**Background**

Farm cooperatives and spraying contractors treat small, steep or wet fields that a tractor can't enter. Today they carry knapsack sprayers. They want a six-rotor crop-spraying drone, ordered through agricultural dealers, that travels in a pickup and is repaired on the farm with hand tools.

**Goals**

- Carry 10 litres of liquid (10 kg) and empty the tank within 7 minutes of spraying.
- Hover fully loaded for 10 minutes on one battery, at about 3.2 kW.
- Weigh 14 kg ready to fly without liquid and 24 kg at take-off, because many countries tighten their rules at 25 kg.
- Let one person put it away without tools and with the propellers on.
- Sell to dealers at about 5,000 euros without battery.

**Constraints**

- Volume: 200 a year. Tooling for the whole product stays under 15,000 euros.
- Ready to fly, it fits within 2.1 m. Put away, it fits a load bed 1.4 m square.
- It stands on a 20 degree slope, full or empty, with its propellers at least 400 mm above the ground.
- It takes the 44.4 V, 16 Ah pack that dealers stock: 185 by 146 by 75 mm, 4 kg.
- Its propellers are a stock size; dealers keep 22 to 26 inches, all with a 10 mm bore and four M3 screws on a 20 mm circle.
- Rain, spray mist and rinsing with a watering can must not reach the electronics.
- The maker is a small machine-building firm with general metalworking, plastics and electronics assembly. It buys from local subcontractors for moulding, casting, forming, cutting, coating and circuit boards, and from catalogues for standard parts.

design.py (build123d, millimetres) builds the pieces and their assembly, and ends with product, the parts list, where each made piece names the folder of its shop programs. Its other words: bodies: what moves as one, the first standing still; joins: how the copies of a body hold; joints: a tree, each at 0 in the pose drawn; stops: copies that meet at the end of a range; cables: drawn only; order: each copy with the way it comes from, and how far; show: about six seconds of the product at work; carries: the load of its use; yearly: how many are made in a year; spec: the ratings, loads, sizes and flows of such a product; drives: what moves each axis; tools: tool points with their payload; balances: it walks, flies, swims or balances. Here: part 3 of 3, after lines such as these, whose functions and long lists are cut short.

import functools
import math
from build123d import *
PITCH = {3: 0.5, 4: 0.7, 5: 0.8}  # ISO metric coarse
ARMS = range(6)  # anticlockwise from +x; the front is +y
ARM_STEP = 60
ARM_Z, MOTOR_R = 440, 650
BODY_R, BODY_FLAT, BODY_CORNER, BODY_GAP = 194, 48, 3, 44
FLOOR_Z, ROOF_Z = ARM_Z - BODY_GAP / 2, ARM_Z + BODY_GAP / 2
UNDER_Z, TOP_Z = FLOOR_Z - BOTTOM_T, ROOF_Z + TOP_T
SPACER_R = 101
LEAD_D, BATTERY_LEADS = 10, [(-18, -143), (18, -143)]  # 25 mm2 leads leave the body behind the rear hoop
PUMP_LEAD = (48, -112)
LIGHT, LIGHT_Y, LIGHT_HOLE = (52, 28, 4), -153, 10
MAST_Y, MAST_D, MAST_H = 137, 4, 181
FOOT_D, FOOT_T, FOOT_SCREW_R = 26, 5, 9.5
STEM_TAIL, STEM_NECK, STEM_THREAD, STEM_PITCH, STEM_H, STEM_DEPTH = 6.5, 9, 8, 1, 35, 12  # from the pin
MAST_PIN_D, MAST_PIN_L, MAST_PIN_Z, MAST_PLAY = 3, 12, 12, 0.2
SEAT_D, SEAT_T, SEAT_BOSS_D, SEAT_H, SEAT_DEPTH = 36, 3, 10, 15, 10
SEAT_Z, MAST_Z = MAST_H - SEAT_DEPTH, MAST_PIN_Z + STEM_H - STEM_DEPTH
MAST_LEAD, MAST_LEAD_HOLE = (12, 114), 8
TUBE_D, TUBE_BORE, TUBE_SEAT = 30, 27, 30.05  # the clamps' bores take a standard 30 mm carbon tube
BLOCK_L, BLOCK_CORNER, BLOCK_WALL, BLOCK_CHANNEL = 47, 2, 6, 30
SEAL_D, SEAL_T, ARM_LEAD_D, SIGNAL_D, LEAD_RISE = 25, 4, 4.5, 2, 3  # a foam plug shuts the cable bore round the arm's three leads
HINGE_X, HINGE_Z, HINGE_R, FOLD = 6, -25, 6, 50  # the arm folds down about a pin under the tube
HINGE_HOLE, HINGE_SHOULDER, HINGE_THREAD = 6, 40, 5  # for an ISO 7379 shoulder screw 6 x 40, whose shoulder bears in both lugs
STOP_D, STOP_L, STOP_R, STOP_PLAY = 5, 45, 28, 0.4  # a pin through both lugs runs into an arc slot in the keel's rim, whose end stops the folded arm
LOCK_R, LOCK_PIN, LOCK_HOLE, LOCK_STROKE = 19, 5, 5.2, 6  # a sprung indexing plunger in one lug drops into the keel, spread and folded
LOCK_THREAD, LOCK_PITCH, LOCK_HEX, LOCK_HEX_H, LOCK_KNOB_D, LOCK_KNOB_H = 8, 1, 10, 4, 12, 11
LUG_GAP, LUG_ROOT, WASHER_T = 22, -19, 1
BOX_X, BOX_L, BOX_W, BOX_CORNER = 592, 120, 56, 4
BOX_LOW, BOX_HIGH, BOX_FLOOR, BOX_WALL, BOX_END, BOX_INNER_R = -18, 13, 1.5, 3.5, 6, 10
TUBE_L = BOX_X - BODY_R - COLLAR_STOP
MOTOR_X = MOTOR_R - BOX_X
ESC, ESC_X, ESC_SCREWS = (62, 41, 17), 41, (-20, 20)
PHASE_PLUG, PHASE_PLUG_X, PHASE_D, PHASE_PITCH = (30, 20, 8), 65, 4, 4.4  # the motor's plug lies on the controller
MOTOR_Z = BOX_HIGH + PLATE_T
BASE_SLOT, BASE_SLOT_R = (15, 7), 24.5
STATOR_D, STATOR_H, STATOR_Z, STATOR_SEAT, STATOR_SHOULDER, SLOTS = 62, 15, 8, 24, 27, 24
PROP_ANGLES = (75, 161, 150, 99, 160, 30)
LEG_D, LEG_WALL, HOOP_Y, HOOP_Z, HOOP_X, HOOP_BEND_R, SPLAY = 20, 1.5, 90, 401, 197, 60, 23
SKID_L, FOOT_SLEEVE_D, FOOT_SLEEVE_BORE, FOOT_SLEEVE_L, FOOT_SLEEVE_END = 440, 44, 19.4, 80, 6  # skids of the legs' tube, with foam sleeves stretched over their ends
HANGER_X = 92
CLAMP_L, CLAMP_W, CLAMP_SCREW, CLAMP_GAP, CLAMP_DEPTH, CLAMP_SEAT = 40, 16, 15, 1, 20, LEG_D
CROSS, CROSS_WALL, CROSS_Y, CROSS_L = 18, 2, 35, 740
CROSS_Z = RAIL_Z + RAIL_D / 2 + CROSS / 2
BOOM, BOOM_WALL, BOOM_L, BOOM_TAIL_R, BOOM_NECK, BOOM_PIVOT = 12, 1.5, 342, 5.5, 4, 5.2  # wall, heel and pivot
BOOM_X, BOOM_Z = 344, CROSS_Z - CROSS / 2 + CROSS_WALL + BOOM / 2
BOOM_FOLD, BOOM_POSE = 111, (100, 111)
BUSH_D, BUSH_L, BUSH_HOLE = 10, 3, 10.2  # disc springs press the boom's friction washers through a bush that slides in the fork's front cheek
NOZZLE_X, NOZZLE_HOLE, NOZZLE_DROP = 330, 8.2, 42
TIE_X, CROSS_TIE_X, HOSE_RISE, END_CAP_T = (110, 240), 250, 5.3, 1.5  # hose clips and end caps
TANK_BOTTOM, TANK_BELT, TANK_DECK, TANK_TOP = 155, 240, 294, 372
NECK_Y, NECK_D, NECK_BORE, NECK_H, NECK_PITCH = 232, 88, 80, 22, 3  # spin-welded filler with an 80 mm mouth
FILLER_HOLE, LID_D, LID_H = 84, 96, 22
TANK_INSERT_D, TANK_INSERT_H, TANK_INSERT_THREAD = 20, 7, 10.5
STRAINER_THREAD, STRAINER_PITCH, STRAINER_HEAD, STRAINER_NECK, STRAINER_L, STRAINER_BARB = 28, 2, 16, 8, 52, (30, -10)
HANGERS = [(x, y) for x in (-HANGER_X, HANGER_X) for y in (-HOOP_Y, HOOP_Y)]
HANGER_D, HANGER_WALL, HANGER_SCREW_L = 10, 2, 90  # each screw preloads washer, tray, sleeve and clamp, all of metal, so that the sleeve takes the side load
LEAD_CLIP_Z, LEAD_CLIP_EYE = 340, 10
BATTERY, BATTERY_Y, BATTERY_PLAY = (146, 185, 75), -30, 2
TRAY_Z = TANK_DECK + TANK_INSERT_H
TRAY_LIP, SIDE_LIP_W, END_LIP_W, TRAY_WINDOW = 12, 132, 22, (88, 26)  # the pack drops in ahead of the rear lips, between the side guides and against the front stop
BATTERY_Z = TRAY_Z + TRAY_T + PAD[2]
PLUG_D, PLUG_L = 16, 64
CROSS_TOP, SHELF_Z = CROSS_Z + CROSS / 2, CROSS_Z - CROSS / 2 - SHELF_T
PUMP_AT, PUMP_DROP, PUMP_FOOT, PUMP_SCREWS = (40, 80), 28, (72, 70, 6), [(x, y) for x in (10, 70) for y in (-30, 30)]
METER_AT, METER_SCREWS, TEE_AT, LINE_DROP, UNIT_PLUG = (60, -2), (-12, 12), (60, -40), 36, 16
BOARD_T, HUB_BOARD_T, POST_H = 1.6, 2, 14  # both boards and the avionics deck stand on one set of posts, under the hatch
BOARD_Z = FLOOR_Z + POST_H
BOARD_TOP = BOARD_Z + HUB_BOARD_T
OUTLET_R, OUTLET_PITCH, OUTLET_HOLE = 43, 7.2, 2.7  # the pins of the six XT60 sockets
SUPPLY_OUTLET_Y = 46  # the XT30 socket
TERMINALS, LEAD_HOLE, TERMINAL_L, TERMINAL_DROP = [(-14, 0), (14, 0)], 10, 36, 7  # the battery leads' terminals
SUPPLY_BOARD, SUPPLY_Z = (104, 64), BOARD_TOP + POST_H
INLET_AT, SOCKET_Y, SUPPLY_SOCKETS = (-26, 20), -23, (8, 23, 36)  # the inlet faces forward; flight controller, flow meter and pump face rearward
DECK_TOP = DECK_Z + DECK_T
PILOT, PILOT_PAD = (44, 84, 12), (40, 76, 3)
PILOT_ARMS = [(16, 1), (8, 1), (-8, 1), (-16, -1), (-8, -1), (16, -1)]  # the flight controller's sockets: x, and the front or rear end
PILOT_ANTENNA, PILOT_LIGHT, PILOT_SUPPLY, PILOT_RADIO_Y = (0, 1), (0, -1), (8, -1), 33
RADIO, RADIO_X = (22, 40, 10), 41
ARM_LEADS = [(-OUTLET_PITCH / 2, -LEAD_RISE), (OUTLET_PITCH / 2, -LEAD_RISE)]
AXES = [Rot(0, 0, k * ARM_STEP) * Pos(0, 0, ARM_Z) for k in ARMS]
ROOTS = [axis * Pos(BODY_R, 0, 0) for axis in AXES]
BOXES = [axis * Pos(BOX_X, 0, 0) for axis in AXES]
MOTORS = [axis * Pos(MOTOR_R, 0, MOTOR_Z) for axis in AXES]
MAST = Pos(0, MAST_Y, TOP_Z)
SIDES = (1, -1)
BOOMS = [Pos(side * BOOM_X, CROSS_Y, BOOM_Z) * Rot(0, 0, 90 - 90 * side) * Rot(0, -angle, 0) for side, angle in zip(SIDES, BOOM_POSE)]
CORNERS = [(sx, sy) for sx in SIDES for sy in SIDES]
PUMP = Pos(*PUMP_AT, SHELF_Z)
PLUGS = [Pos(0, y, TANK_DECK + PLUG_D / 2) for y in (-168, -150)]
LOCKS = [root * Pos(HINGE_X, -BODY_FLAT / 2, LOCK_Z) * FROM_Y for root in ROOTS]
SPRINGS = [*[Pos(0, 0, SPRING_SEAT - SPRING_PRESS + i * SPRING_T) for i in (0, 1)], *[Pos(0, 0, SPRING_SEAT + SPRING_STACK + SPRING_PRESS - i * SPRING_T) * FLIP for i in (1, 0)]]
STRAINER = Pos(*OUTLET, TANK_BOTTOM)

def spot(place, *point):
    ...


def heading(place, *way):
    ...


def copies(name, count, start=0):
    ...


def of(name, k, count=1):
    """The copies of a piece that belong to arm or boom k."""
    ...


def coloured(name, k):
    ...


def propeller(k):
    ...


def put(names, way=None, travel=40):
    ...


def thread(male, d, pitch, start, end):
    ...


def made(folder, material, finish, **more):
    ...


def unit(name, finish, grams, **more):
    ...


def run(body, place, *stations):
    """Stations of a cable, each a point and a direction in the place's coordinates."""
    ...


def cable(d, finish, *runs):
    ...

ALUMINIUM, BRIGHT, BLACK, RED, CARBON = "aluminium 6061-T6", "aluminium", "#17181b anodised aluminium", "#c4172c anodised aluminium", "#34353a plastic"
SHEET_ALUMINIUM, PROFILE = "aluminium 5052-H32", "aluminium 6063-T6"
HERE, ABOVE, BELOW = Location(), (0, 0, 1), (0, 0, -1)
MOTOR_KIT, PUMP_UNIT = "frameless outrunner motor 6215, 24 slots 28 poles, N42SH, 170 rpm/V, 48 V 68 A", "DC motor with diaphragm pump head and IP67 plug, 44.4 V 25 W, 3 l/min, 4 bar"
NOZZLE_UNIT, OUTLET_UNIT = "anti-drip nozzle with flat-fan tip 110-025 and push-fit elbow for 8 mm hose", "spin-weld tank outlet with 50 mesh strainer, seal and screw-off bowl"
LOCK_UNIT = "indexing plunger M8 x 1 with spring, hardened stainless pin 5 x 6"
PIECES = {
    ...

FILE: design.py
    "Lower clamp": made("lower_clamp", ALUMINIUM, BLACK, threads=[thread(False, 5, PITCH[5], (0, 0, -CLAMP_DEPTH), (0, 0, -CLAMP_SEAT / 2))]),
    "Side rail": made("side_rail", ALUMINIUM, BRIGHT),
    "Rail plug": made("rail_plug", ALUMINIUM, BRIGHT),
    "Leg insert": made("leg_insert", ALUMINIUM, BRIGHT),
    "Rail insert": made("rail_insert", ALUMINIUM, BRIGHT),
    "Cross tube": made("cross_tube", PROFILE, BRIGHT),
    "Boom": made("boom", PROFILE, BRIGHT),
    "Hanger sleeve": made("hanger_sleeve", ALUMINIUM, BLACK),
    "Tank": made("tank", "HDPE", "#ecebe4 plastic"),

    "Arm tube": unit(f"roll-wrapped carbon tube {TUBE_D} x {TUBE_BORE} x {TUBE_L}, cut and drilled", "#3c3e45 plastic", 82, material="carbon fibre"),
    "Mast rod": unit(f"pultruded carbon rod {MAST_D} x {MAST_H - MAST_Z}", "black plastic", 3, material="carbon fibre"),
    "Propeller CW": unit("carbon propeller 24 x 8 inch, clockwise", "#666a76 plastic", 72, material="carbon fibre"),
    "Propeller CCW": unit("carbon propeller 24 x 8 inch, anticlockwise", "#666a76 plastic", 72, material="carbon fibre"),
    "Stator core": unit(MOTOR_KIT, "dark grey paint", 120),
    "Stator winding": unit(MOTOR_KIT, "copper", 60),
    "Magnet ring": unit(MOTOR_KIT, "#1d1c20 paint", 62),
    "Bearing outer ring": {"bought": "BEARING 626"},
    "Bearing inner ring": {"bought": "BEARING 626"},
    "Wave washer": unit("bearing preload wave washer for a 19 mm bore, stainless, 2.1 mm free, 50 N at 1.6 mm", "stainless steel", 0.3, material="stainless spring steel 301", flexible=True),
    "Speed controller": unit("potted brushless speed controller 12S 80 A, 120 A peak", "black paint", 106, material="aluminium", threads=[thread(False, 3, PITCH[3], (x, 0, 0), (x, 0, 6)) for x in ESC_SCREWS]),
    "Arm plug": unit("XT60 plug and board socket, 60 A, 100 A peak", "yellow plastic", 8),
    "Phase plug": unit("MR60 keyed three-pole plug pair, 60 A, 100 A peak", "yellow plastic", 9),
    "Lead terminal": unit("right-angle crimp terminal for 25 mm2 with a 10 mm solder pin, tinned copper, 450 A peak", "tin", 22, material="copper"),
    "Flight controller": unit("flight controller for sprayers with gyroscopes, accelerometers and barometer, 5 V 2 W", "dark grey paint", 60),
    "Receiver": unit("radio control receiver 2.4 GHz, 5 V", "black plastic", 14),
    "Telemetry radio": unit("telemetry radio 433 MHz, 5 V", "black plastic", 16),
    "Antenna": unit("satellite receiver with compass, 5 V", "white plastic", 38),
    "Status light": unit("status light module 5 V", "#55566a plastic", 10),
    "Battery": unit("lithium polymer battery 12S 44.4 V 16 Ah 30 C with protection and thermistor", "#b9b7b0 plastic", 4000),
    "Battery strap": unit("hook-and-loop strap with buckle 20 x 650", "#c4273a fabric", 15, material="fabric"),
    "Red battery plug": unit("10 mm bullet plug pair with anti-spark tip for 25 mm2, 300 A, 450 A peak, red", "red plastic", 36),
    "Black battery plug": unit("10 mm bullet plug pair for 25 mm2, 300 A, 450 A peak, black", "black plastic", 36),
    "Pump body": unit(PUMP_UNIT, "black plastic", 330),
    "Pump rotor": unit(PUMP_UNIT, "steel", 110),
    "Flow meter": unit("turbine flow meter 0.3 to 6 l/min, 5 V, IP67 plug, push-fit 8 mm", "white plastic", 30, threads=[thread(False, 3, PITCH[3], (x, 0, 0), (x, 0, -6)) for x in METER_SCREWS]),
    "Hose tee": unit("push-fit tee 8 mm with mounting post", "black plastic", 12, threads=[thread(False, 3, PITCH[3], (0, 0, 0), (0, 0, -8))]),
    "Nozzle body": unit(NOZZLE_UNIT, "light grey plastic", 14, threads=[thread(True, 8, 1, (0, 0, BOOM + 7), (0, 0, BOOM - 2))]),
    "Nozzle cap": unit(NOZZLE_UNIT, "#2fc48d plastic", 8),
    "Nozzle elbow": unit(NOZZLE_UNIT, "black plastic", 8, threads=[thread(False, 8, 1, (0, 0, 0), (0, 0, 8))]),
    "Hose clip": unit("snap-on hose clip for 12 mm square tube and 8 mm hose", "black plastic", 1, material="PA6", flexible=True),
    "Cross tube clip": unit("snap-on hose clip for 18 mm square tube and 8 mm hose", "black plastic", 1.5, material="PA6", flexible=True),
    "Boom cap": unit("ribbed end plug for 12 x 1.5 square tube", "black plastic", 0.5, material="LDPE"),
    "Filler neck": unit("spin-weld filler neck 88 mm, polyethylene", "#ecebe4 plastic", 32, material="HDPE", threads=[thread(True, NECK_D, NECK_PITCH, (0, 0, NECK_H), (0, 0, 3))]),
    "Filler cap": unit("tank cap 88 mm with gasket, breather and 10 mbar pressure relief valve", "black plastic", 40, material="PP", threads=[thread(False, NECK_D, NECK_PITCH, (0, 0, 4 - LID_H), (0, 0, 0))]),
    "Tank outlet": unit(OUTLET_UNIT, "black plastic", 14, material="HDPE", threads=[thread(True, STRAINER_THREAD, STRAINER_PITCH, (0, 0, -STRAINER_HEAD - STRAINER_NECK), (0, 0, -STRAINER_HEAD))]),
    "Strainer screen": unit(OUTLET_UNIT, "blue plastic", 2, material="PP"),
    "Strainer bowl": unit(OUTLET_UNIT, "black plastic", 11, material="PP", threads=[thread(False, STRAINER_THREAD, STRAINER_PITCH, (0, 0, -STRAINER_HEAD), (0, 0, -STRAINER_HEAD - STRAINER_NECK))]),
    "Tank insert": unit("blind spin-weld tank insert, polyethylene with an M5 brass nut", "#ecebe4 plastic", 6, material="HDPE", threads=[thread(False, 5, PITCH[5], (0, 0, TANK_INSERT_H), (0, 0, TANK_INSERT_H - TANK_INSERT_THREAD))]),
    "Leg foot": unit("closed-end EVA foam skid sleeve for 20 mm tube, 44 x 80", "black foam", 10, material="foam"),
    "Skid tee": unit("landing gear clamp tee for 20 mm tubes, aluminium, with its screws", BLACK, 36, material="aluminium"),
    "Lead clip": unit("snap-on cable clip for 10 mm tube", "black plastic", 0.6, material="PA6", flexible=True),
    "Lead grommet": unit("rubber grommet 10 x 14 for 3 mm plate", "black rubber", 1, material="rubber"),
    "Grommet": unit("rubber grommet 7 x 11 for 3 mm plate", "black rubber", 1, material="rubber"),
    "Antenna grommet": unit("rubber grommet 2.5 x 8 for 2 mm plate", "black rubber", 0.4, material="rubber"),
    "Deck post": unit(f"aluminium hexagon spacer M3 x {POST_H}, male and female", BRIGHT, 1, material="aluminium",
                      threads=[thread(True, 3, PITCH[3], (0, 0, 0), (0, 0, -6)), thread(False, 3, PITCH[3], (0, 0, POST_H), (0, 0, POST_H - 8))]),
    "Body spacer": unit(f"aluminium hexagon spacer M3 x {BODY_GAP}", BRIGHT, 3, material="aluminium", threads=[thread(False, 3, PITCH[3], (0, 0, 0), (0, 0, BODY_GAP))]),
    "Board post": unit(f"aluminium hexagon spacer M3 x {POST_H}", BRIGHT, 0.8, material="aluminium", threads=[thread(False, 3, PITCH[3], (0, 0, 0), (0, 0, POST_H))]),
    "Press nut": unit("knurled broaching nut M3 for laminates", "stainless steel", 0.3, threads=[thread(False, 3, PITCH[3], (0, 0, 1.5), (0, 0, -1.5))]),
    **{name: unit(f"large washer DIN 9021 M{size}, stainless", "stainless steel", grams)
       for name, size, grams in (("Shaft washer", 3, 0.4), ("Pump plate washer", 4, 0.8), ("Tank washer", 5, 1.5), ("Cross washer", 5, 1.5))},
    "Boom bush": unit(f"stainless spacer 5.3 x {BUSH_D} x {BUSH_L}", "stainless steel", 1.3),
    "Disc spring": unit("disc spring DIN 2093 A10, 10 x 5.2 x 0.5, stainless", "stainless steel", 0.2, material="stainless spring steel 301", flexible=True),
    "Lock body": unit(LOCK_UNIT, "stainless steel", 6, threads=[thread(True, LOCK_THREAD, LOCK_PITCH, (0, 0, (LUG_GAP - BODY_FLAT) / 2), (0, 0, 0))]),
    "Lock pin": unit(LOCK_UNIT, "black plastic", 4, material="stainless steel 420"),
    # Every screw without a locknut has a locking patch or thread locker; neither is drawn or listed as a join
    **{name: {"bought": size, "finish": "stainless steel"} for size, names in {
        "ISO7380 M3x6": ("Deck screw", "Cover screw", "Mast screw", "Controller screw"),
        "ISO7380 M3x8": ("Bottom screw", "Top screw", "Post screw", "Plate screw", "Shaft screw", "Line screw"),
        "ISO7380 M3x16": ("Propeller screw",), "ISO4762 M3x14": ("Cap screw",),
        "ISO7380 M4x8": ("Motor screw",), "ISO7380 M4x16": ("Pump screw",), "ISO7380 M4x12": ("Socket screw",), "ISO7380 M4x20": ("Pinch screw",), "ISO7380 M4x30": ("Clamp screw", "Pump plate bolt"), "ISO7380 M4x6": ("Tube screw",),
        "ISO7380 M5x12": ("Tank screw",), "ISO7380 M5x30": ("Boom bolt",), "ISO7380 M5x35": ("Rail screw",), "ISO7380 M5x45": ("Cross bolt",),
        "ISO10511 M4": ("Pump plate nut", "Pump nut"), "ISO7040 M5": ("Cross nut", "Boom nut"),
        f"ISO4762 M5x{HANGER_SCREW_L}": ("Hanger screw",), f"ISO2338 {MAST_PIN_D}x{MAST_PIN_L}": ("Mast pin",), f"ISO2338 {STOP_D}x{STOP_L}": ("Stop pin",)}.items() for name in names},
    "Hinge pin": unit(f"shoulder screw ISO 7379 6 x {HINGE_SHOULDER} M5, stainless", "stainless steel", 13, threads=[thread(True, HINGE_THREAD, PITCH[5], (0, 0, -HINGE_SHOULDER), (0, 0, -HINGE_SHOULDER - 9.5))]),
    "Hinge washer": unit("nylon thrust washer 6.2 x 11 x 1", "white plastic", 0.1, material="PA6"),
    "Friction washer": {"bought": "NYLON M5"},
}

BODIES = {"frame": ["Bottom plate-1"], "mast": ["Mast stem-1", "Mast rod-1", "Antenna seat-1", "Antenna-1"], "mast collar": ["Mast collar-1"], "pump rotor": ["Pump rotor-1"], "filler cap": ["Filler cap-1"],
          "strainer bowl": ["Strainer bowl-1"]}
COLLAR_TURNS, CAP_TURNS, BOWL_TURNS = 23, 7, 5

JOINTS = [
    {"name": "mast", "type": "hinge", "on": "frame", "moves": "mast", "at": spot(MAST, 0, 0, MAST_PIN_Z), "axis": [-1, 0, 0], "range": [0, 90], "after": {"mast collar": 360 * COLLAR_TURNS}, "holds_by": ["Mast collar-1", "Mast foot-1"]},
    {"name": "mast collar", "type": "screw", "on": "mast", "moves": "mast collar", "at": spot(MAST, 0, 0, FOOT_T), "axis": [0, 0, 1], "pitch": STEM_PITCH, "range": [0, 360 * COLLAR_TURNS], "comes_out": True},
    {"name": "filler cap", "type": "screw", "on": "frame", "moves": "filler cap", "at": [0, NECK_Y, TANK_TOP], "axis": [0, 0, 1], "pitch": NECK_PITCH, "range": [0, 360 * CAP_TURNS], "comes_out": True},
    {"name": "strainer bowl", "type": "screw", "on": "frame", "moves": "strainer bowl", "at": spot(STRAINER, 0, 0, -STRAINER_HEAD), "axis": [0, 0, -1], "pitch": STRAINER_PITCH, "range": [0, 360 * BOWL_TURNS], "comes_out": True},
    {"name": "pump", "type": "hinge", "on": "frame", "moves": "pump rotor", "at": spot(PUMP, 50, 0, -PUMP_DROP), "axis": [1, 0, 0]}]
STOPS = [{"joint": "mast", "at": angle, "between": ["Mast stem-1", "Mast foot-1"]} for angle in (0, 90)]
DRIVES = [{"joint": "pump", "by": ["Pump body-1", "Pump rotor-1"], "rated": 0.06, "peak": 0.2, "speed": 18000}]
RUBBER_STRIPS = [*copies("Battery pad", 2), *copies("Side liner", 2), *copies("End liner", 4)]
JOINS = [*[[name, "Tank-1", "weld"] for name in ("Filler neck-1", "Tank outlet-1", *copies("Tank insert", 4))],
         ["Mast pin-1", "Mast foot-1", "press"], ["Mast rod-1", "Mast stem-1", "glue"], ["Antenna seat-1", "Mast rod-1", "glue"], ["Antenna-1", "Antenna seat-1", "glue"],
         ["Flight controller-1", "Damping pad-1", "glue"],  # the avionics sit on adhesive tape
         *[[name, "Avionics deck-1", "glue"] for name in ("Damping pad-1", "Receiver-1", "Telemetry radio-1")],
         ["Status light-1", "Top plate-1", "glue"], ["Antenna grommet-1", "Top plate-1", "snap"],
         *[[name, "Cross tube-1", "clamp"] for name in copies("Cross tube clip", 2)],
         *[[name, "Top plate-1", "press"] for name in copies("Press nut", 3)],
         *[[name, "Bottom plate-1", "snap"] for name in ("Grommet-1", *copies("Lead grommet", 2))],
         *[[name, "Bottom plate-1", "glue"] for name in ("Rear panel-1", *copies("Side panel", 5))], ["Window pane-1", "Rear panel-1", "glue"],
         *[[name, "Battery tray-1", "glue"] for name in RUBBER_STRIPS], ["Lead clip-1", f"Hanger sleeve-{HANGERS.index((HANGER_X, -HOOP_Y)) + 1}", "clamp"],
         *[[name, "Distribution board-1", "solder"] for name in copies("Lead terminal", 2)],
         *[[name, "Distribution board-1", "solder"] for name in copies("Arm plug", 6)],  # only the socket is soldered; the plug in it is drawn with it as one
         *[[name, "Battery-1", "tie"] for name in copies("Battery strap", 2)],
         *[[name, "Tank-1", "rests"] for name in ("Red battery plug-1", "Black battery plug-1")]]  # they lie there and hang on their leads
for i, (sx, sy) in enumerate(CORNERS):
    skid_name, tee_name = f"Skid-{SIDES.index(sx) + 1}", f"Skid tee-{i + 1}"
    JOINS += [[f"Leg foot-{i + 1}", skid_name, "press"], [tee_name, skid_name, "clamp"], [tee_name, f"Leg hoop-{SIDES.index(sy) + 1}", "clamp"], [f"Rail plug-{i + 1}", f"Side rail-{SIDES.index(sx) + 1}", "glue"]]
for i, (x, y) in enumerate(HANGERS):
    JOINS += [[f"{half} clamp-{i + 1}", f"Leg hoop-{1 if y > 0 else 2}", "clamp"] for half in ("Upper", "Lower")]

ARM_STEPS, HINGE_STEPS = [], []
for k in ARMS:
    n, out, across, back = k + 1, heading(AXES[k], 1, 0, 0), heading(AXES[k], 0, -1, 0), heading(AXES[k], -1, 0, 0)
    block, collar, box, cap = (coloured(name, k) for name in ("root block", "arm collar", "motor box", "box cap"))
    tube, base, core, bell, shaft, magnets = (f"{name}-{n}" for name in ("Arm tube", "Motor base", "Stator core", "Motor bell", "Motor shaft", "Magnet ring"))
    inner, outer, washers = of("Bearing inner ring", k, 2), of("Bearing outer ring", k, 2), of("Hinge washer", k, 2)
    BODIES[f"arm {n}"] = [collar, tube, box, cap, base, core, *outer, *of("Cap screw", k, 4), *of("Controller screw", k, 2), *of("Plate screw", k, 4), *of("Motor screw", k, 4), *of("Tube screw", k, 2),
                          *(f"{name}-{n}" for name in ("Pinch screw", "Speed controller", "Phase plug", "Motor plate", "Stator winding", "Wave washer"))]
    BODIES[f"rotor {n}"] = [bell, shaft, magnets, propeller(k), *inner, *of("Propeller screw", k, 4), *(f"{name}-{n}" for name in ("Bearing sleeve", "Shaft washer", "Shaft screw", "Propeller disc"))]
    BODIES[f"lock {n}"] = [f"Lock pin-{n}"]
    crosswise = ((k * ARM_STEP - PROP_ANGLES[k]) % 180 - 90) * (1 if k % 2 else -1)
    JOINTS += [
        {"name": f"fold {n}", "type": "hinge", "on": "frame", "moves": f"arm {n}", "at": spot(ROOTS[k], HINGE_X, 0, HINGE_Z), "axis": heading(AXES[k], 0, 1, 0), "range": [0, FOLD],
         "after": {f"lock {n}": LOCK_STROKE, f"rotor {n}": crosswise}, "holds_by": [f"Lock pin-{n}", collar]},
        {"name": f"lock {n}", "type": "slide", "on": "frame", "moves": f"lock {n}", "at": spot(LOCKS[k], 0, 0, 0), "axis": across, "range": [0, LOCK_STROKE], "holds_by": [f"Lock body-{n}", f"Lock pin-{n}"]},
        {"name": f"rotor {n}", "type": "hinge", "on": f"arm {n}", "moves": f"rotor {n}", "at": spot(MOTORS[k], 0, 0, STATOR_Z), "axis": [0, 0, 1 if k % 2 else -1]}]
    STOPS += [{"joint": f"fold {n}", "at": 0, "between": [collar, block]}, {"joint": f"fold {n}", "at": FOLD, "between": [collar, f"Stop pin-{n}"]}]
    DRIVES.append({"joint": f"rotor {n}", "by": [core, magnets], "rated": 2.0, "peak": 3.26, "speed": 42000})
    JOINS += [[collar, tube, "clamp"], [box, tube, "clamp"], [cap, tube, "clamp"], [core, base, "glue"], [magnets, bell, "glue"], [shaft, bell, "press"], [f"Stop pin-{n}", block, "press"],
              [f"Arm seal-{n}", block, "press"], [f"Phase plug-{n}", f"Speed controller-{n}", "rests"],  # the plug lies there and hangs on its leads
              [outer[0], base, "press"], *[[name, shaft, "press"] for name in inner]]  # the inner rings are a push fit, clamped by the shaft screw
    ARM_STEPS += [
        {"group": f"bell {n}", "steps": [put(bell), put(shaft, ABOVE), put(magnets, BELOW)]},
        {"group": f"motor {n}", "steps": [
            put(base), put(f"Wave washer-{n}", ABOVE), put([inner[1], outer[1]], ABOVE), put(f"Bearing sleeve-{n}", BELOW), put([inner[0], outer[0]], BELOW), put([core, f"Stator winding-{n}"], ABOVE),
            put(f"@bell {n}", ABOVE), put(f"Shaft washer-{n}", BELOW), put(f"Shaft screw-{n}", BELOW), put(f"Motor plate-{n}", BELOW), put(of("Motor screw", k, 4), BELOW)]},
        {"group": f"arm {n}", "steps": [
            put(box), put(f"Speed controller-{n}", ABOVE), put(of("Controller screw", k, 2), BELOW), put(tube, back), put(cap, ABOVE), put(f"Tube screw-{2 * n}", ABOVE), put(of("Cap screw", k, 4), ABOVE),
            put(collar, back), put(f"Tube screw-{2 * n - 1}", across), put(f"Pinch screw-{n}", across), put(f"Phase plug-{n}", ABOVE), put(f"@motor {n}", ABOVE), put(of("Plate screw", k, 4), ABOVE)]}]
    HINGE_STEPS += [put(f"Arm seal-{n}", out, 20), put(f"@arm {n}", out), {"put": washers, "path": [[0, 0, -30], [40 * v for v in out]]}, put(f"Hinge pin-{n}", across, 50),
                    put(f"Stop pin-{n}", heading(AXES[k], 0, -1 if k % 2 else 1, 0), 50), put([f"Lock body-{n}", f"Lock pin-{n}"], across, 25)]

BOOM_STEPS = []
for k, (name, side, pose) in enumerate(zip(("right boom", "left boom"), SIDES, BOOM_POSE)):
    n, top, under = k + 1, heading(BOOMS[k], 0, 0, 1), heading(BOOMS[k], 0, 0, -1)
    BODIES[name] = [f"Boom-{n}", f"Nozzle body-{n}", f"Nozzle cap-{n}", f"Nozzle elbow-{n}", f"Boom cap-{n}", *of("Hose clip", k, 2)]
    JOINTS.append({"name": name, "type": "hinge", "on": "frame", "moves": name, "at": spot(BOOMS[k], 0, 0, 0), "axis": [0, side, 0], "range": [pose - BOOM_FOLD, pose], "holds_by": [f"Friction washer-{2 * n}", f"Boom-{n}"]})
    STOPS += [{"joint": name, "at": angle, "between": [f"Boom-{n}", "Cross tube-1"]} for angle in (pose - BOOM_FOLD, pose)]
    JOINS += [[f"Boom cap-{n}", f"Boom-{n}", "press"], *[[clip, f"Boom-{n}", "clamp"] for clip in of("Hose clip", k, 2)]]
    BOOM_STEPS += [
        {"group": name, "steps": [put(f"Boom-{n}"), put([f"Nozzle body-{n}", f"Nozzle cap-{n}"], under), put(f"Nozzle elbow-{n}", top), put(of("Hose clip", k, 2), top, 20),
                                  put(f"Boom cap-{n}", heading(BOOMS[k], 1, 0, 0), 10)]},
        put(f"@{name}", heading(BOOMS[k], 1, 0, 0), 25), put(of("Friction washer", k, 2), ABOVE, 20), put(f"Boom bolt-{n}", (0, -1, 0), 35),
        *[put(name, (0, 1, 0), 20) for name in (f"Boom bush-{n}", *of("Disc spring", k, len(SPRINGS)), f"Boom nut-{n}")]]

FRONT, REAR = (0, 1, 0), (0, -1, 0)
HOOP_STEPS, RAIL_STEPS = [], []
for k, side in enumerate(SIDES):
    clamps = [i for i, (x, y) in enumerate(HANGERS) if y * side > 0]
    HOOP_STEPS += [
        {"group": f"hoop {k + 1}", "steps": [put(f"Leg hoop-{k + 1}"), put([f"Upper clamp-{i + 1}" for i in clamps], ABOVE), put([f"Lower clamp-{i + 1}" for i in clamps], BELOW),
                                             put([name for i in clamps for name in of("Clamp screw", i, 2)], BELOW)]},
        put(f"@hoop {k + 1}", ABOVE, 420)]
    RAIL_STEPS.append({"group": f"rail {k + 1}", "steps": [put(f"Side rail-{k + 1}"), put(f"Rail insert-{k + 1}", FRONT, 60), put(f"Rail plug-{2 * k + 1}", FRONT), put(f"Rail plug-{2 * k + 2}", REAR)]})
    RAIL_STEPS.append({"group": f"skid {k + 1}", "steps": [put(f"Skid-{k + 1}"), *[put(f"{name}-{2 * k + i + 1}", way, SKID_L / 2) for name in ("Skid tee", "Leg foot") for i, way in enumerate((FRONT, REAR))]]})
DOWN_LEG = {side: heading(Rot(0, -side * SPLAY, 0), 0, 0, -1) for side in SIDES}
ORDER = [
    put("Battery tray-1"), put(RUBBER_STRIPS, ABOVE), put(copies("Hanger sleeve", 4), ABOVE),
    *HOOP_STEPS, put(copies("Tank washer", 4), BELOW), put(copies("Hanger screw", 4), BELOW, 100), put("Lead clip-1", REAR, 20),
    {"group": "tank", "steps": [put("Tank-1"), put(copies("Tank insert", 4), ABOVE, 95), put("Filler neck-1", ABOVE), put("Tank outlet-1", BELOW), put("Strainer screen-1", BELOW), put("Strainer bowl-1", BELOW)]},
    put("@tank", BELOW, 130), put(copies("Tank screw", 4), ABOVE, 130),
    *[put(f"Leg insert-{i + 1}", DOWN_LEG[sx], 120) for i, (sx, sy) in enumerate(CORNERS)],
    *RAIL_STEPS, put("@rail 1", DOWN_LEG[1], 130), put("@rail 2", DOWN_LEG[-1], 130),
    *[put(f"Rail screw-{i + 1}", (0, sy, 0)) for i, (sx, sy) in enumerate(CORNERS)], put("@skid 1", DOWN_LEG[1]), put("@skid 2", DOWN_LEG[-1]),
    put("Cross tube-1", (1, 0, 0), CROSS_L + 20), put(copies("Cross washer", 2), ABOVE), put(copies("Cross bolt", 2), ABOVE, 50), put(copies("Cross nut", 2), BELOW), put(copies("Cross tube clip", 2), ABOVE, 25),
    {"group": "pump", "steps": [
        put("Pump plate-1"), put(["Pump body-1", "Pump rotor-1"], BELOW), put(["Flow meter-1", "Hose tee-1"], BELOW),
        put(copies("Pump screw", 4), ABOVE), put(copies("Pump nut", 4), BELOW, 60), put(copies("Line screw", 3), ABOVE)]},
    put("@pump", BELOW), put(copies("Pump plate bolt", 2), BELOW, 70), put(copies("Pump plate washer", 2), ABOVE, 14), put(copies("Pump plate nut", 2), ABOVE, 14),
    {"group": "floor", "steps": [
        put("Bottom plate-1"), put([coloured("root block", k) for k in ARMS], ABOVE), put(copies("Body spacer", 6), ABOVE), put(copies("Bottom screw", 30), BELOW),
        put(copies("Board post", 4), ABOVE), put(copies("Post screw", 4), BELOW), put(["Grommet-1", *copies("Lead grommet", 2)], ABOVE, 10)]},
    put("@floor", ABOVE), put(copies("Socket screw", 8), ABOVE),
    {"group": "distribution", "steps": [put("Distribution board-1"), put(copies("Arm plug", 6), ABOVE), put(copies("Lead terminal", 2), BELOW)]},
    put("@distribution", ABOVE), put(copies("Deck post", 4), ABOVE),
    *ARM_STEPS, *HINGE_STEPS, *BOOM_STEPS,
    {"group": "rear panel", "steps": [put("Rear panel-1"), put("Window pane-1", FRONT)]}, put("@rear panel", ABOVE, 50), put(copies("Side panel", 5), ABOVE, 50),
    {"group": "mast", "steps": [put("Mast foot-1"), put("Mast stem-1", ABOVE), put("Mast pin-1", (1, 0, 0), 20), put("Mast collar-1", ABOVE, 50), put("Mast rod-1", ABOVE), put("Antenna seat-1", ABOVE), put("Antenna-1", ABOVE)]},
    {"group": "roof", "steps": [put("Top plate-1"), put(copies("Press nut", 3), BELOW), put("@mast", ABOVE), put(copies("Mast screw", 2), BELOW), put(["Status light-1", "Antenna grommet-1"], ABOVE)]},
    put("@roof", ABOVE), put(copies("Top screw", 30), ABOVE), put("Supply board-1", ABOVE), put(copies("Deck post", 4, 4), ABOVE),
    {"group": "avionics", "steps": [put("Avionics deck-1"), put(["Damping pad-1", "Receiver-1", "Telemetry radio-1"], ABOVE), put("Flight controller-1", ABOVE)]},
    put("@avionics", ABOVE), put(copies("Deck screw", 4), ABOVE), put("Cover gasket-1", ABOVE), put("Cover-1", ABOVE), put(copies("Cover screw", 3), ABOVE),
    put("Filler cap-1", ABOVE), {"put": ["Battery-1"], "path": [[0, 0, TRAY_Z + TRAY_LIP + 0.5 - BATTERY_Z], [0, -270, 0]]}, {"put": copies("Battery strap", 2), "in_place": "threaded"}, put(["Red battery plug-1", "Black battery plug-1"], ABOVE),
    put([propeller(k) for k in ARMS], ABOVE), put(copies("Propeller disc", 6), ABOVE), put(copies("Propeller screw", 24), ABOVE)]

# Rails:
#   44.4 V: battery (16 Ah, 480 A) -> 10 mm plugs (300 A, 450 A peak), the hard isolator -> 25 mm2 leads -> distribution board (laid out for 410 A).
#     Six XT60 outlets -> 12 AWG pair through each arm -> 80 A speed controller -> 12 AWG phase leads and their MR60 plug -> stator (68 A peak, sensorless, no brake).
#     One XT30 outlet behind a 5 A fuse -> supply board. The pack protects itself; the motor feeds have no fuse, which would drop the aircraft.
#   44.4 V, pump: its own slow 0.75 A fuse on the supply board -> pump (0.57 A; 1.9 A to start; a jam blows that fuse only), switched by a MOSFET from the flight controller.
#   5 V, 3 A: its own 1 A fuse -> step-down converter -> flight controller -> receiver, telemetry radio, antenna and status light.
#   5 V, 50 mA: resettable fuse and 10 ohms -> flow meter, so that a wet or chafed lead can't pull the flight controller's rail down.
# Liquid: tank -> strainer -> pump -> flow meter -> tee -> two nozzles of 1 l/min each at 3 bar, which shut by themselves when the pump stops.
# Signals: one lead from the flight controller to each speed controller. The transmitter's switch disarms the motors and stops the pump.
RED_WIRE, BLACK_WIRE, SIGNAL_WIRE, HOSE = "#b3202c rubber", "black rubber", "light grey rubber", "#3f8fc4 plastic"
PLUG_Z, PILOT_Z, ESC_Z = BOARD_TOP + 4 - ARM_Z, DECK_TOP + PILOT_PAD[2] + PILOT[2] / 2, BOX_LOW + BOX_FLOOR + 10
ESC_IN, ESC_OUT = BOX_X + ESC_X - ESC[0] / 2, ESC_X + ESC[0] / 2
PHASE_Z, PHASE_LOW, PHASE_LOOP_X, PHASE_LOOP_R = BOX_LOW + BOX_FLOOR + ESC[2] + PHASE_PLUG[2] / 2, BOX_LOW + BOX_FLOOR + 3, 99, 12  # the loop lets the motor lift off with its plug mated
WAY_Y, LOOP_R, LOOP_Y = 54, 108, 37  # leads pass between deck and hatch; loops inside the body give the 22 mm that an arm draws as it folds


def pilot_lead(socket):
    """From a socket of the flight controller down through the hatch."""
    x, end = socket
    return run("frame", HERE, (x, end * (PILOT[1] / 2 - 1), PILOT_Z, 0, end, 0), (x, end * WAY_Y, ROOF_Z + 1, 0, 0, -1))


CABLES = []
for k in ARMS:
    arm, axis, aside = f"arm {k + 1}", AXES[k], (-1, 1)[k % 2]
    for (y, z), side, finish in zip(ARM_LEADS, (-1, 1), (BLACK_WIRE, RED_WIRE)):
        CABLES.append(cable(ARM_LEAD_D, finish, run("frame", axis, (OUTLET_R + 25, y, PLUG_Z, 1, 0, 0), (LOOP_R, aside * LOOP_Y + y, -10 + 3 * side, 1, 0, 0), (BODY_R - BLOCK_L + 3, y, z, 1, 0, 0), (BODY_R - 8, y, z, 1, 0, 0)),
                            run(arm, axis, (BODY_R + 30, y, z, 1, 0, 0), (BOX_X - 20, y, ESC_Z, 1, 0, 0), (ESC_IN, y, ESC_Z, 1, 0, 0))))
    CABLES.append(cable(SIGNAL_D, SIGNAL_WIRE, pilot_lead(PILOT_ARMS[k]),
                        run("frame", axis, *([(52, 44, 12, 1, -0.6, 0)] if k % 3 == 0 else []), (82, 0, 10, 1, 0, 0), (LOOP_R + 6, aside * (LOOP_Y - 6), 4, 1, 0, 0), (BODY_R - BLOCK_L + 3, 0, LEAD_RISE, 1, 0, 0), (BODY_R - 8, 0, LEAD_RISE, 1, 0, 0)),
                        run(arm, axis, (BODY_R + 30, 0, LEAD_RISE, 1, 0, 0), (BOX_X - 20, 0, -1, 1, 0, 0), (ESC_IN, 0, -1, 1, 0, 0))))
    for y, finish in ((-PHASE_PITCH, RED_WIRE), (0, BLACK_WIRE), (PHASE_PITCH, "yellow rubber")):
        slot = MOTOR_X - BASE_SLOT_R
        CABLES += [
            cable(PHASE_D, finish, run(arm, BOXES[k], (ESC_OUT, y, PHASE_LOW, 1, 0, 0), (PHASE_LOOP_X, y, PHASE_LOW, 1, 0, 0), (PHASE_LOOP_X + PHASE_LOOP_R, y, PHASE_LOW + PHASE_LOOP_R, 0, 0, 1),
                                       (PHASE_LOOP_X, y, PHASE_LOW + 2 * PHASE_LOOP_R, -1, 0, 0), (PHASE_PLUG_X + PHASE_PLUG[0] / 2, y, PHASE_Z, -1, 0, 0))),
            cable(PHASE_D, finish, run(arm, BOXES[k], (PHASE_PLUG_X - PHASE_PLUG[0] / 2, y, PHASE_Z, -1, 0, 0), (slot + PHASE_LOOP_R, y, PHASE_Z, -1, 0, 0), (slot, y, PHASE_Z + PHASE_LOOP_R, 0, 0, 1),
                                       (slot, y, MOTOR_Z + STATOR_Z - 2.3, 0, 0, 1)))]
for (pin, _), (x, y), place, finish, reach in zip(TERMINALS, BATTERY_LEADS, PLUGS, (RED_WIRE, BLACK_WIRE), (0, 1)):
    plug_y, plug_z = place.position.Y, place.position.Z
    CABLES += [  # unplugged, the aircraft's two leads swing out of the pack's way
        cable(LEAD_D, finish, run("frame", HERE, (pin, -TERMINAL_L, BOARD_Z - TERMINAL_DROP, 0, -1, 0), (pin, -58, BOARD_Z - TERMINAL_DROP, 0, -1, 0), (x, y + 30, FLOOR_Z + 30, 0, -1, 0), (x, y, FLOOR_Z, 0, 0, -1), (x, y, UNDER_Z - 5, 0, 0, -1),
                                  (x + 30, (y + plug_y) / 2, 374, 1, 0, -0.5), (66 + 4 * reach, plug_y, plug_z + 32, 0, 0, -1), (PLUG_L / 2, plug_y, plug_z, -1, 0, 0))),
        cable(LEAD_D, finish, run("frame", HERE, (-62 + 13 * reach, BATTERY_Y - BATTERY[1] / 2, 366, 0, -1, 0), (-66 + 3 * reach, plug_y, plug_z + 32, 0, 0, -1), (-PLUG_L / 2, plug_y, plug_z, 1, 0, 0)))]
SUPPLY_TOP, SUPPLY_EDGE = SUPPLY_Z + BOARD_T + 2, -SUPPLY_BOARD[1] / 2
SIGNAL_X, METER_X, PUMP_X = SUPPLY_SOCKETS


def spray_lead(x, aside):
    """From the supply board through the floor, down the right rear hanger beside the pack's way, and round under the tank."""
    return run("frame", HERE, (x, SOCKET_Y - 4, SUPPLY_TOP, 0, -1, 0), (x, SUPPLY_EDGE - 20, SUPPLY_TOP, 0, -1, 0), (PUMP_LEAD[0] + aside, PUMP_LEAD[1] + 22, SUPPLY_TOP, 0, -1, 0),
               (PUMP_LEAD[0] + aside, PUMP_LEAD[1], FLOOR_Z + 8, 0, 0, -1), (PUMP_LEAD[0] + aside, PUMP_LEAD[1], UNDER_Z - 2, 0, 0, -1), (68, -118 - aside, 398 + aside, 1, 0, 0),
               (HANGER_X + aside, -118, 376, 0, 0.3, -1), (HANGER_X + aside, -HOOP_Y - LEAD_CLIP_EYE, LEAD_CLIP_Z + 5, 0, 0, -1), (HANGER_X + aside, -HOOP_Y - LEAD_CLIP_EYE, LEAD_CLIP_Z - 5, 0, 0, -1),
               (HANGER_X + aside, -122, 314, 0, -1, -0.1), (86 + aside, -174, 301, -0.3, -1, -0.2), (72 + 1.5 * aside, -188, 280, -0.4, 0, -1), (58 + 1.5 * aside, -186, 238, 0, 0.3, -1), (84 + 2 * aside, -100, 146, 0.4, 1, -0.6))


CABLES += [
    cable(4, BLACK_WIRE, run("frame", HERE, (0, SUPPLY_OUTLET_Y + 4, BOARD_TOP + 2, 0, 1, 0), (0, 66, BOARD_TOP + 2.5, 0, 1, 0), (INLET_AT[0], 66, SUPPLY_TOP, 0, -1, 0), (INLET_AT[0], INLET_AT[1] + 4, SUPPLY_TOP, 0, -1, 0))),  # to the supply board
    cable(2.5, SIGNAL_WIRE, pilot_lead(PILOT_SUPPLY), run("frame", HERE, (SIGNAL_X, 10 - WAY_Y, SUPPLY_TOP, 0, 1, 0), (SIGNAL_X, SOCKET_Y - 4, SUPPLY_TOP, 0, 1, 0))),  # 5 V and pump signal
    cable(2, SIGNAL_WIRE, pilot_lead(PILOT_LIGHT), run("frame", HERE, (0, -68, 452, 0, -1, 0), (-7, -SPACER_R, 452, 0, -1, 0), (0, -140, 452, 0, -1, 0), (0, LIGHT_Y, ROOF_Z - 1, 0, 0, 1), (0, LIGHT_Y, TOP_Z, 0, 0, 1))),  # status light
    cable(2, BLACK_WIRE, pilot_lead(PILOT_ANTENNA), run("frame", HERE, (2, 68, 454, 0, 1, 0), (10, 100, 452, 0, 1, 0), (*MAST_LEAD, ROOF_Z - 1, 0, 0, 1), (*MAST_LEAD, TOP_Z + 6, 0, 0, 1), (MAST_LEAD[0], MAST_LEAD[1] - 14, TOP_Z + 40, 0, 0, 1)),
          run("mast", MAST, (3, -5, 95, 0, 0, 1), (2, -4, 140, 0, 0, 1), (0, -22, SEAT_Z + SEAT_H, 0, 0, 1))),  # antenna
    *[cable(2, SIGNAL_WIRE, run("frame", HERE, (side * RADIO_X, RADIO[1] / 2, DECK_TOP + 6, 0, 1, 0), (side * (PILOT[0] / 2 - 1), PILOT_RADIO_Y, PILOT_Z, -side, 0, 0))) for side in SIDES],  # the two radios
    cable(4, "#3a1c20 rubber", spray_lead(PUMP_X, 1.3), run("frame", HERE, (178, 10, 98, 0.3, 1, -0.3), (182, 56, 88, 0, 1, -0.1), (PUMP_AT[0] + 100 + UNIT_PLUG, PUMP_AT[1], SHELF_Z - PUMP_DROP, -1, 0, 0))),  # pump
    cable(2, SIGNAL_WIRE, spray_lead(METER_X, -2), run("frame", HERE, (116, -34, 102, 0, 1, -0.4), (METER_AT[0] + 8 + UNIT_PLUG, METER_AT[1], SHELF_Z - 16, -1, 0, 0))),  # flow meter
    cable(12, "clear", run("frame", STRAINER, (0, STRAINER_BARB[0] - 6, STRAINER_BARB[1], 0, 1, 0)), run("frame", HERE, (15, 156, 112, 3, 0, -2), (METER_AT[0], PUMP_AT[1] + 32, SHELF_Z - PUMP_DROP, 0, -1, 0))),  # suction hose
    cable(8, HOSE, run("frame", HERE, (METER_AT[0], PUMP_AT[1] - 34, SHELF_Z - LINE_DROP, 0, -1, 0), (METER_AT[0], METER_AT[1] + 17, SHELF_Z - LINE_DROP, 0, -1, 0))),
    cable(8, HOSE, run("frame", HERE, (METER_AT[0], METER_AT[1] - 17, SHELF_Z - LINE_DROP, 0, -1, 0), (TEE_AT[0], TEE_AT[1] + 15, SHELF_Z - LINE_DROP, 0, -1, 0))),
    *[cable(8, HOSE, run("frame", HERE, (TEE_AT[0] + side * 20, TEE_AT[1], SHELF_Z - LINE_DROP, side, 0, 0), (side * 190, 10, CROSS_TOP, side, 0.6, 0.4), (side * CROSS_TIE_X, CROSS_Y, CROSS_TOP + HOSE_RISE, side, 0, 0),
                             (side * (BOOM_X - 50), CROSS_Y - 14, CROSS_TOP + 3, side, -0.4, -0.2),
                             (side * (BOOM_X - 14), CROSS_Y - 20, CROSS_Z + 2, side, 0, 0), (side * (BOOM_X + 18), CROSS_Y - 20, CROSS_Z + 34, 0, 0, 1)),  # a bight round the pivot, for letting the boom down
            run(name, place, (70, -side * 14, 9, 1, side * 0.3, 0.3), *[(x, 0, BOOM / 2 + HOSE_RISE, 1, 0, 0) for x in TIE_X], (NOZZLE_X - 16, 0, BOOM / 2 + 14, 1, 0, 0))) for name, side, place in zip(("right boom", "left boom"), SIDES, BOOMS)]]

ALL_ROTORS = [f"rotor {k + 1}" for k in ARMS]
product = {
    "name": "Six-rotor crop sprayer, 10 litres",
    "yearly": 200,
    "pieces": PIECES,
    "bodies": BODIES,
    "joins": JOINS,
    "joints": JOINTS,
    "stops": STOPS,
    "drives": DRIVES,
    "tools": [{"on": "Tank-1", "at": [0, 19, 250], "payload_kg": 10}],
    "balances": True,
    "cables": CABLES,
    "order": ORDER,
    "carries": [{"on": ["Tank-1"], "newtons": 100}],
    "show": [{"move": {"right boom": BOOM_POSE[0], "left boom": BOOM_POSE[1]}, "seconds": 1.5},
             {"move": dict.fromkeys(ALL_ROTORS, 720), "seconds": 1.5},
             {"move": {**dict.fromkeys(ALL_ROTORS, 3600), "pump": 2160}, "seconds": 3, "steady": True}],
    "spec": {"grams": 14000,
             "volts": 44.4, "watts": 3200, "run_hours": 0.17,
             "loads": [{"in": "Tank-1", "bar": 0.03},  # the tank's own head of liquid, and what the cap's valve holds back
                       {"on": "Motor bell-1", "newtons": 126, "way": list(ABOVE)}],  # a rotor's peak thrust
             "flows": [{"of": "water", "bar": 0.03, "in": [0, NECK_Y, TANK_TOP + NECK_H / 2], "out": spot(STRAINER, 0, STRAINER_BARB[0] - 2, STRAINER_BARB[1]), "bore": 3},
                       *[{"of": "water", "bar": 3, "in": spot(place, NOZZLE_X - 14, 0, BOOM / 2 + 14), "out": spot(place, NOZZLE_X, 0, -BOOM / 2 - NOZZLE_DROP - 14), "bore": 1} for place in BOOMS]]},
}
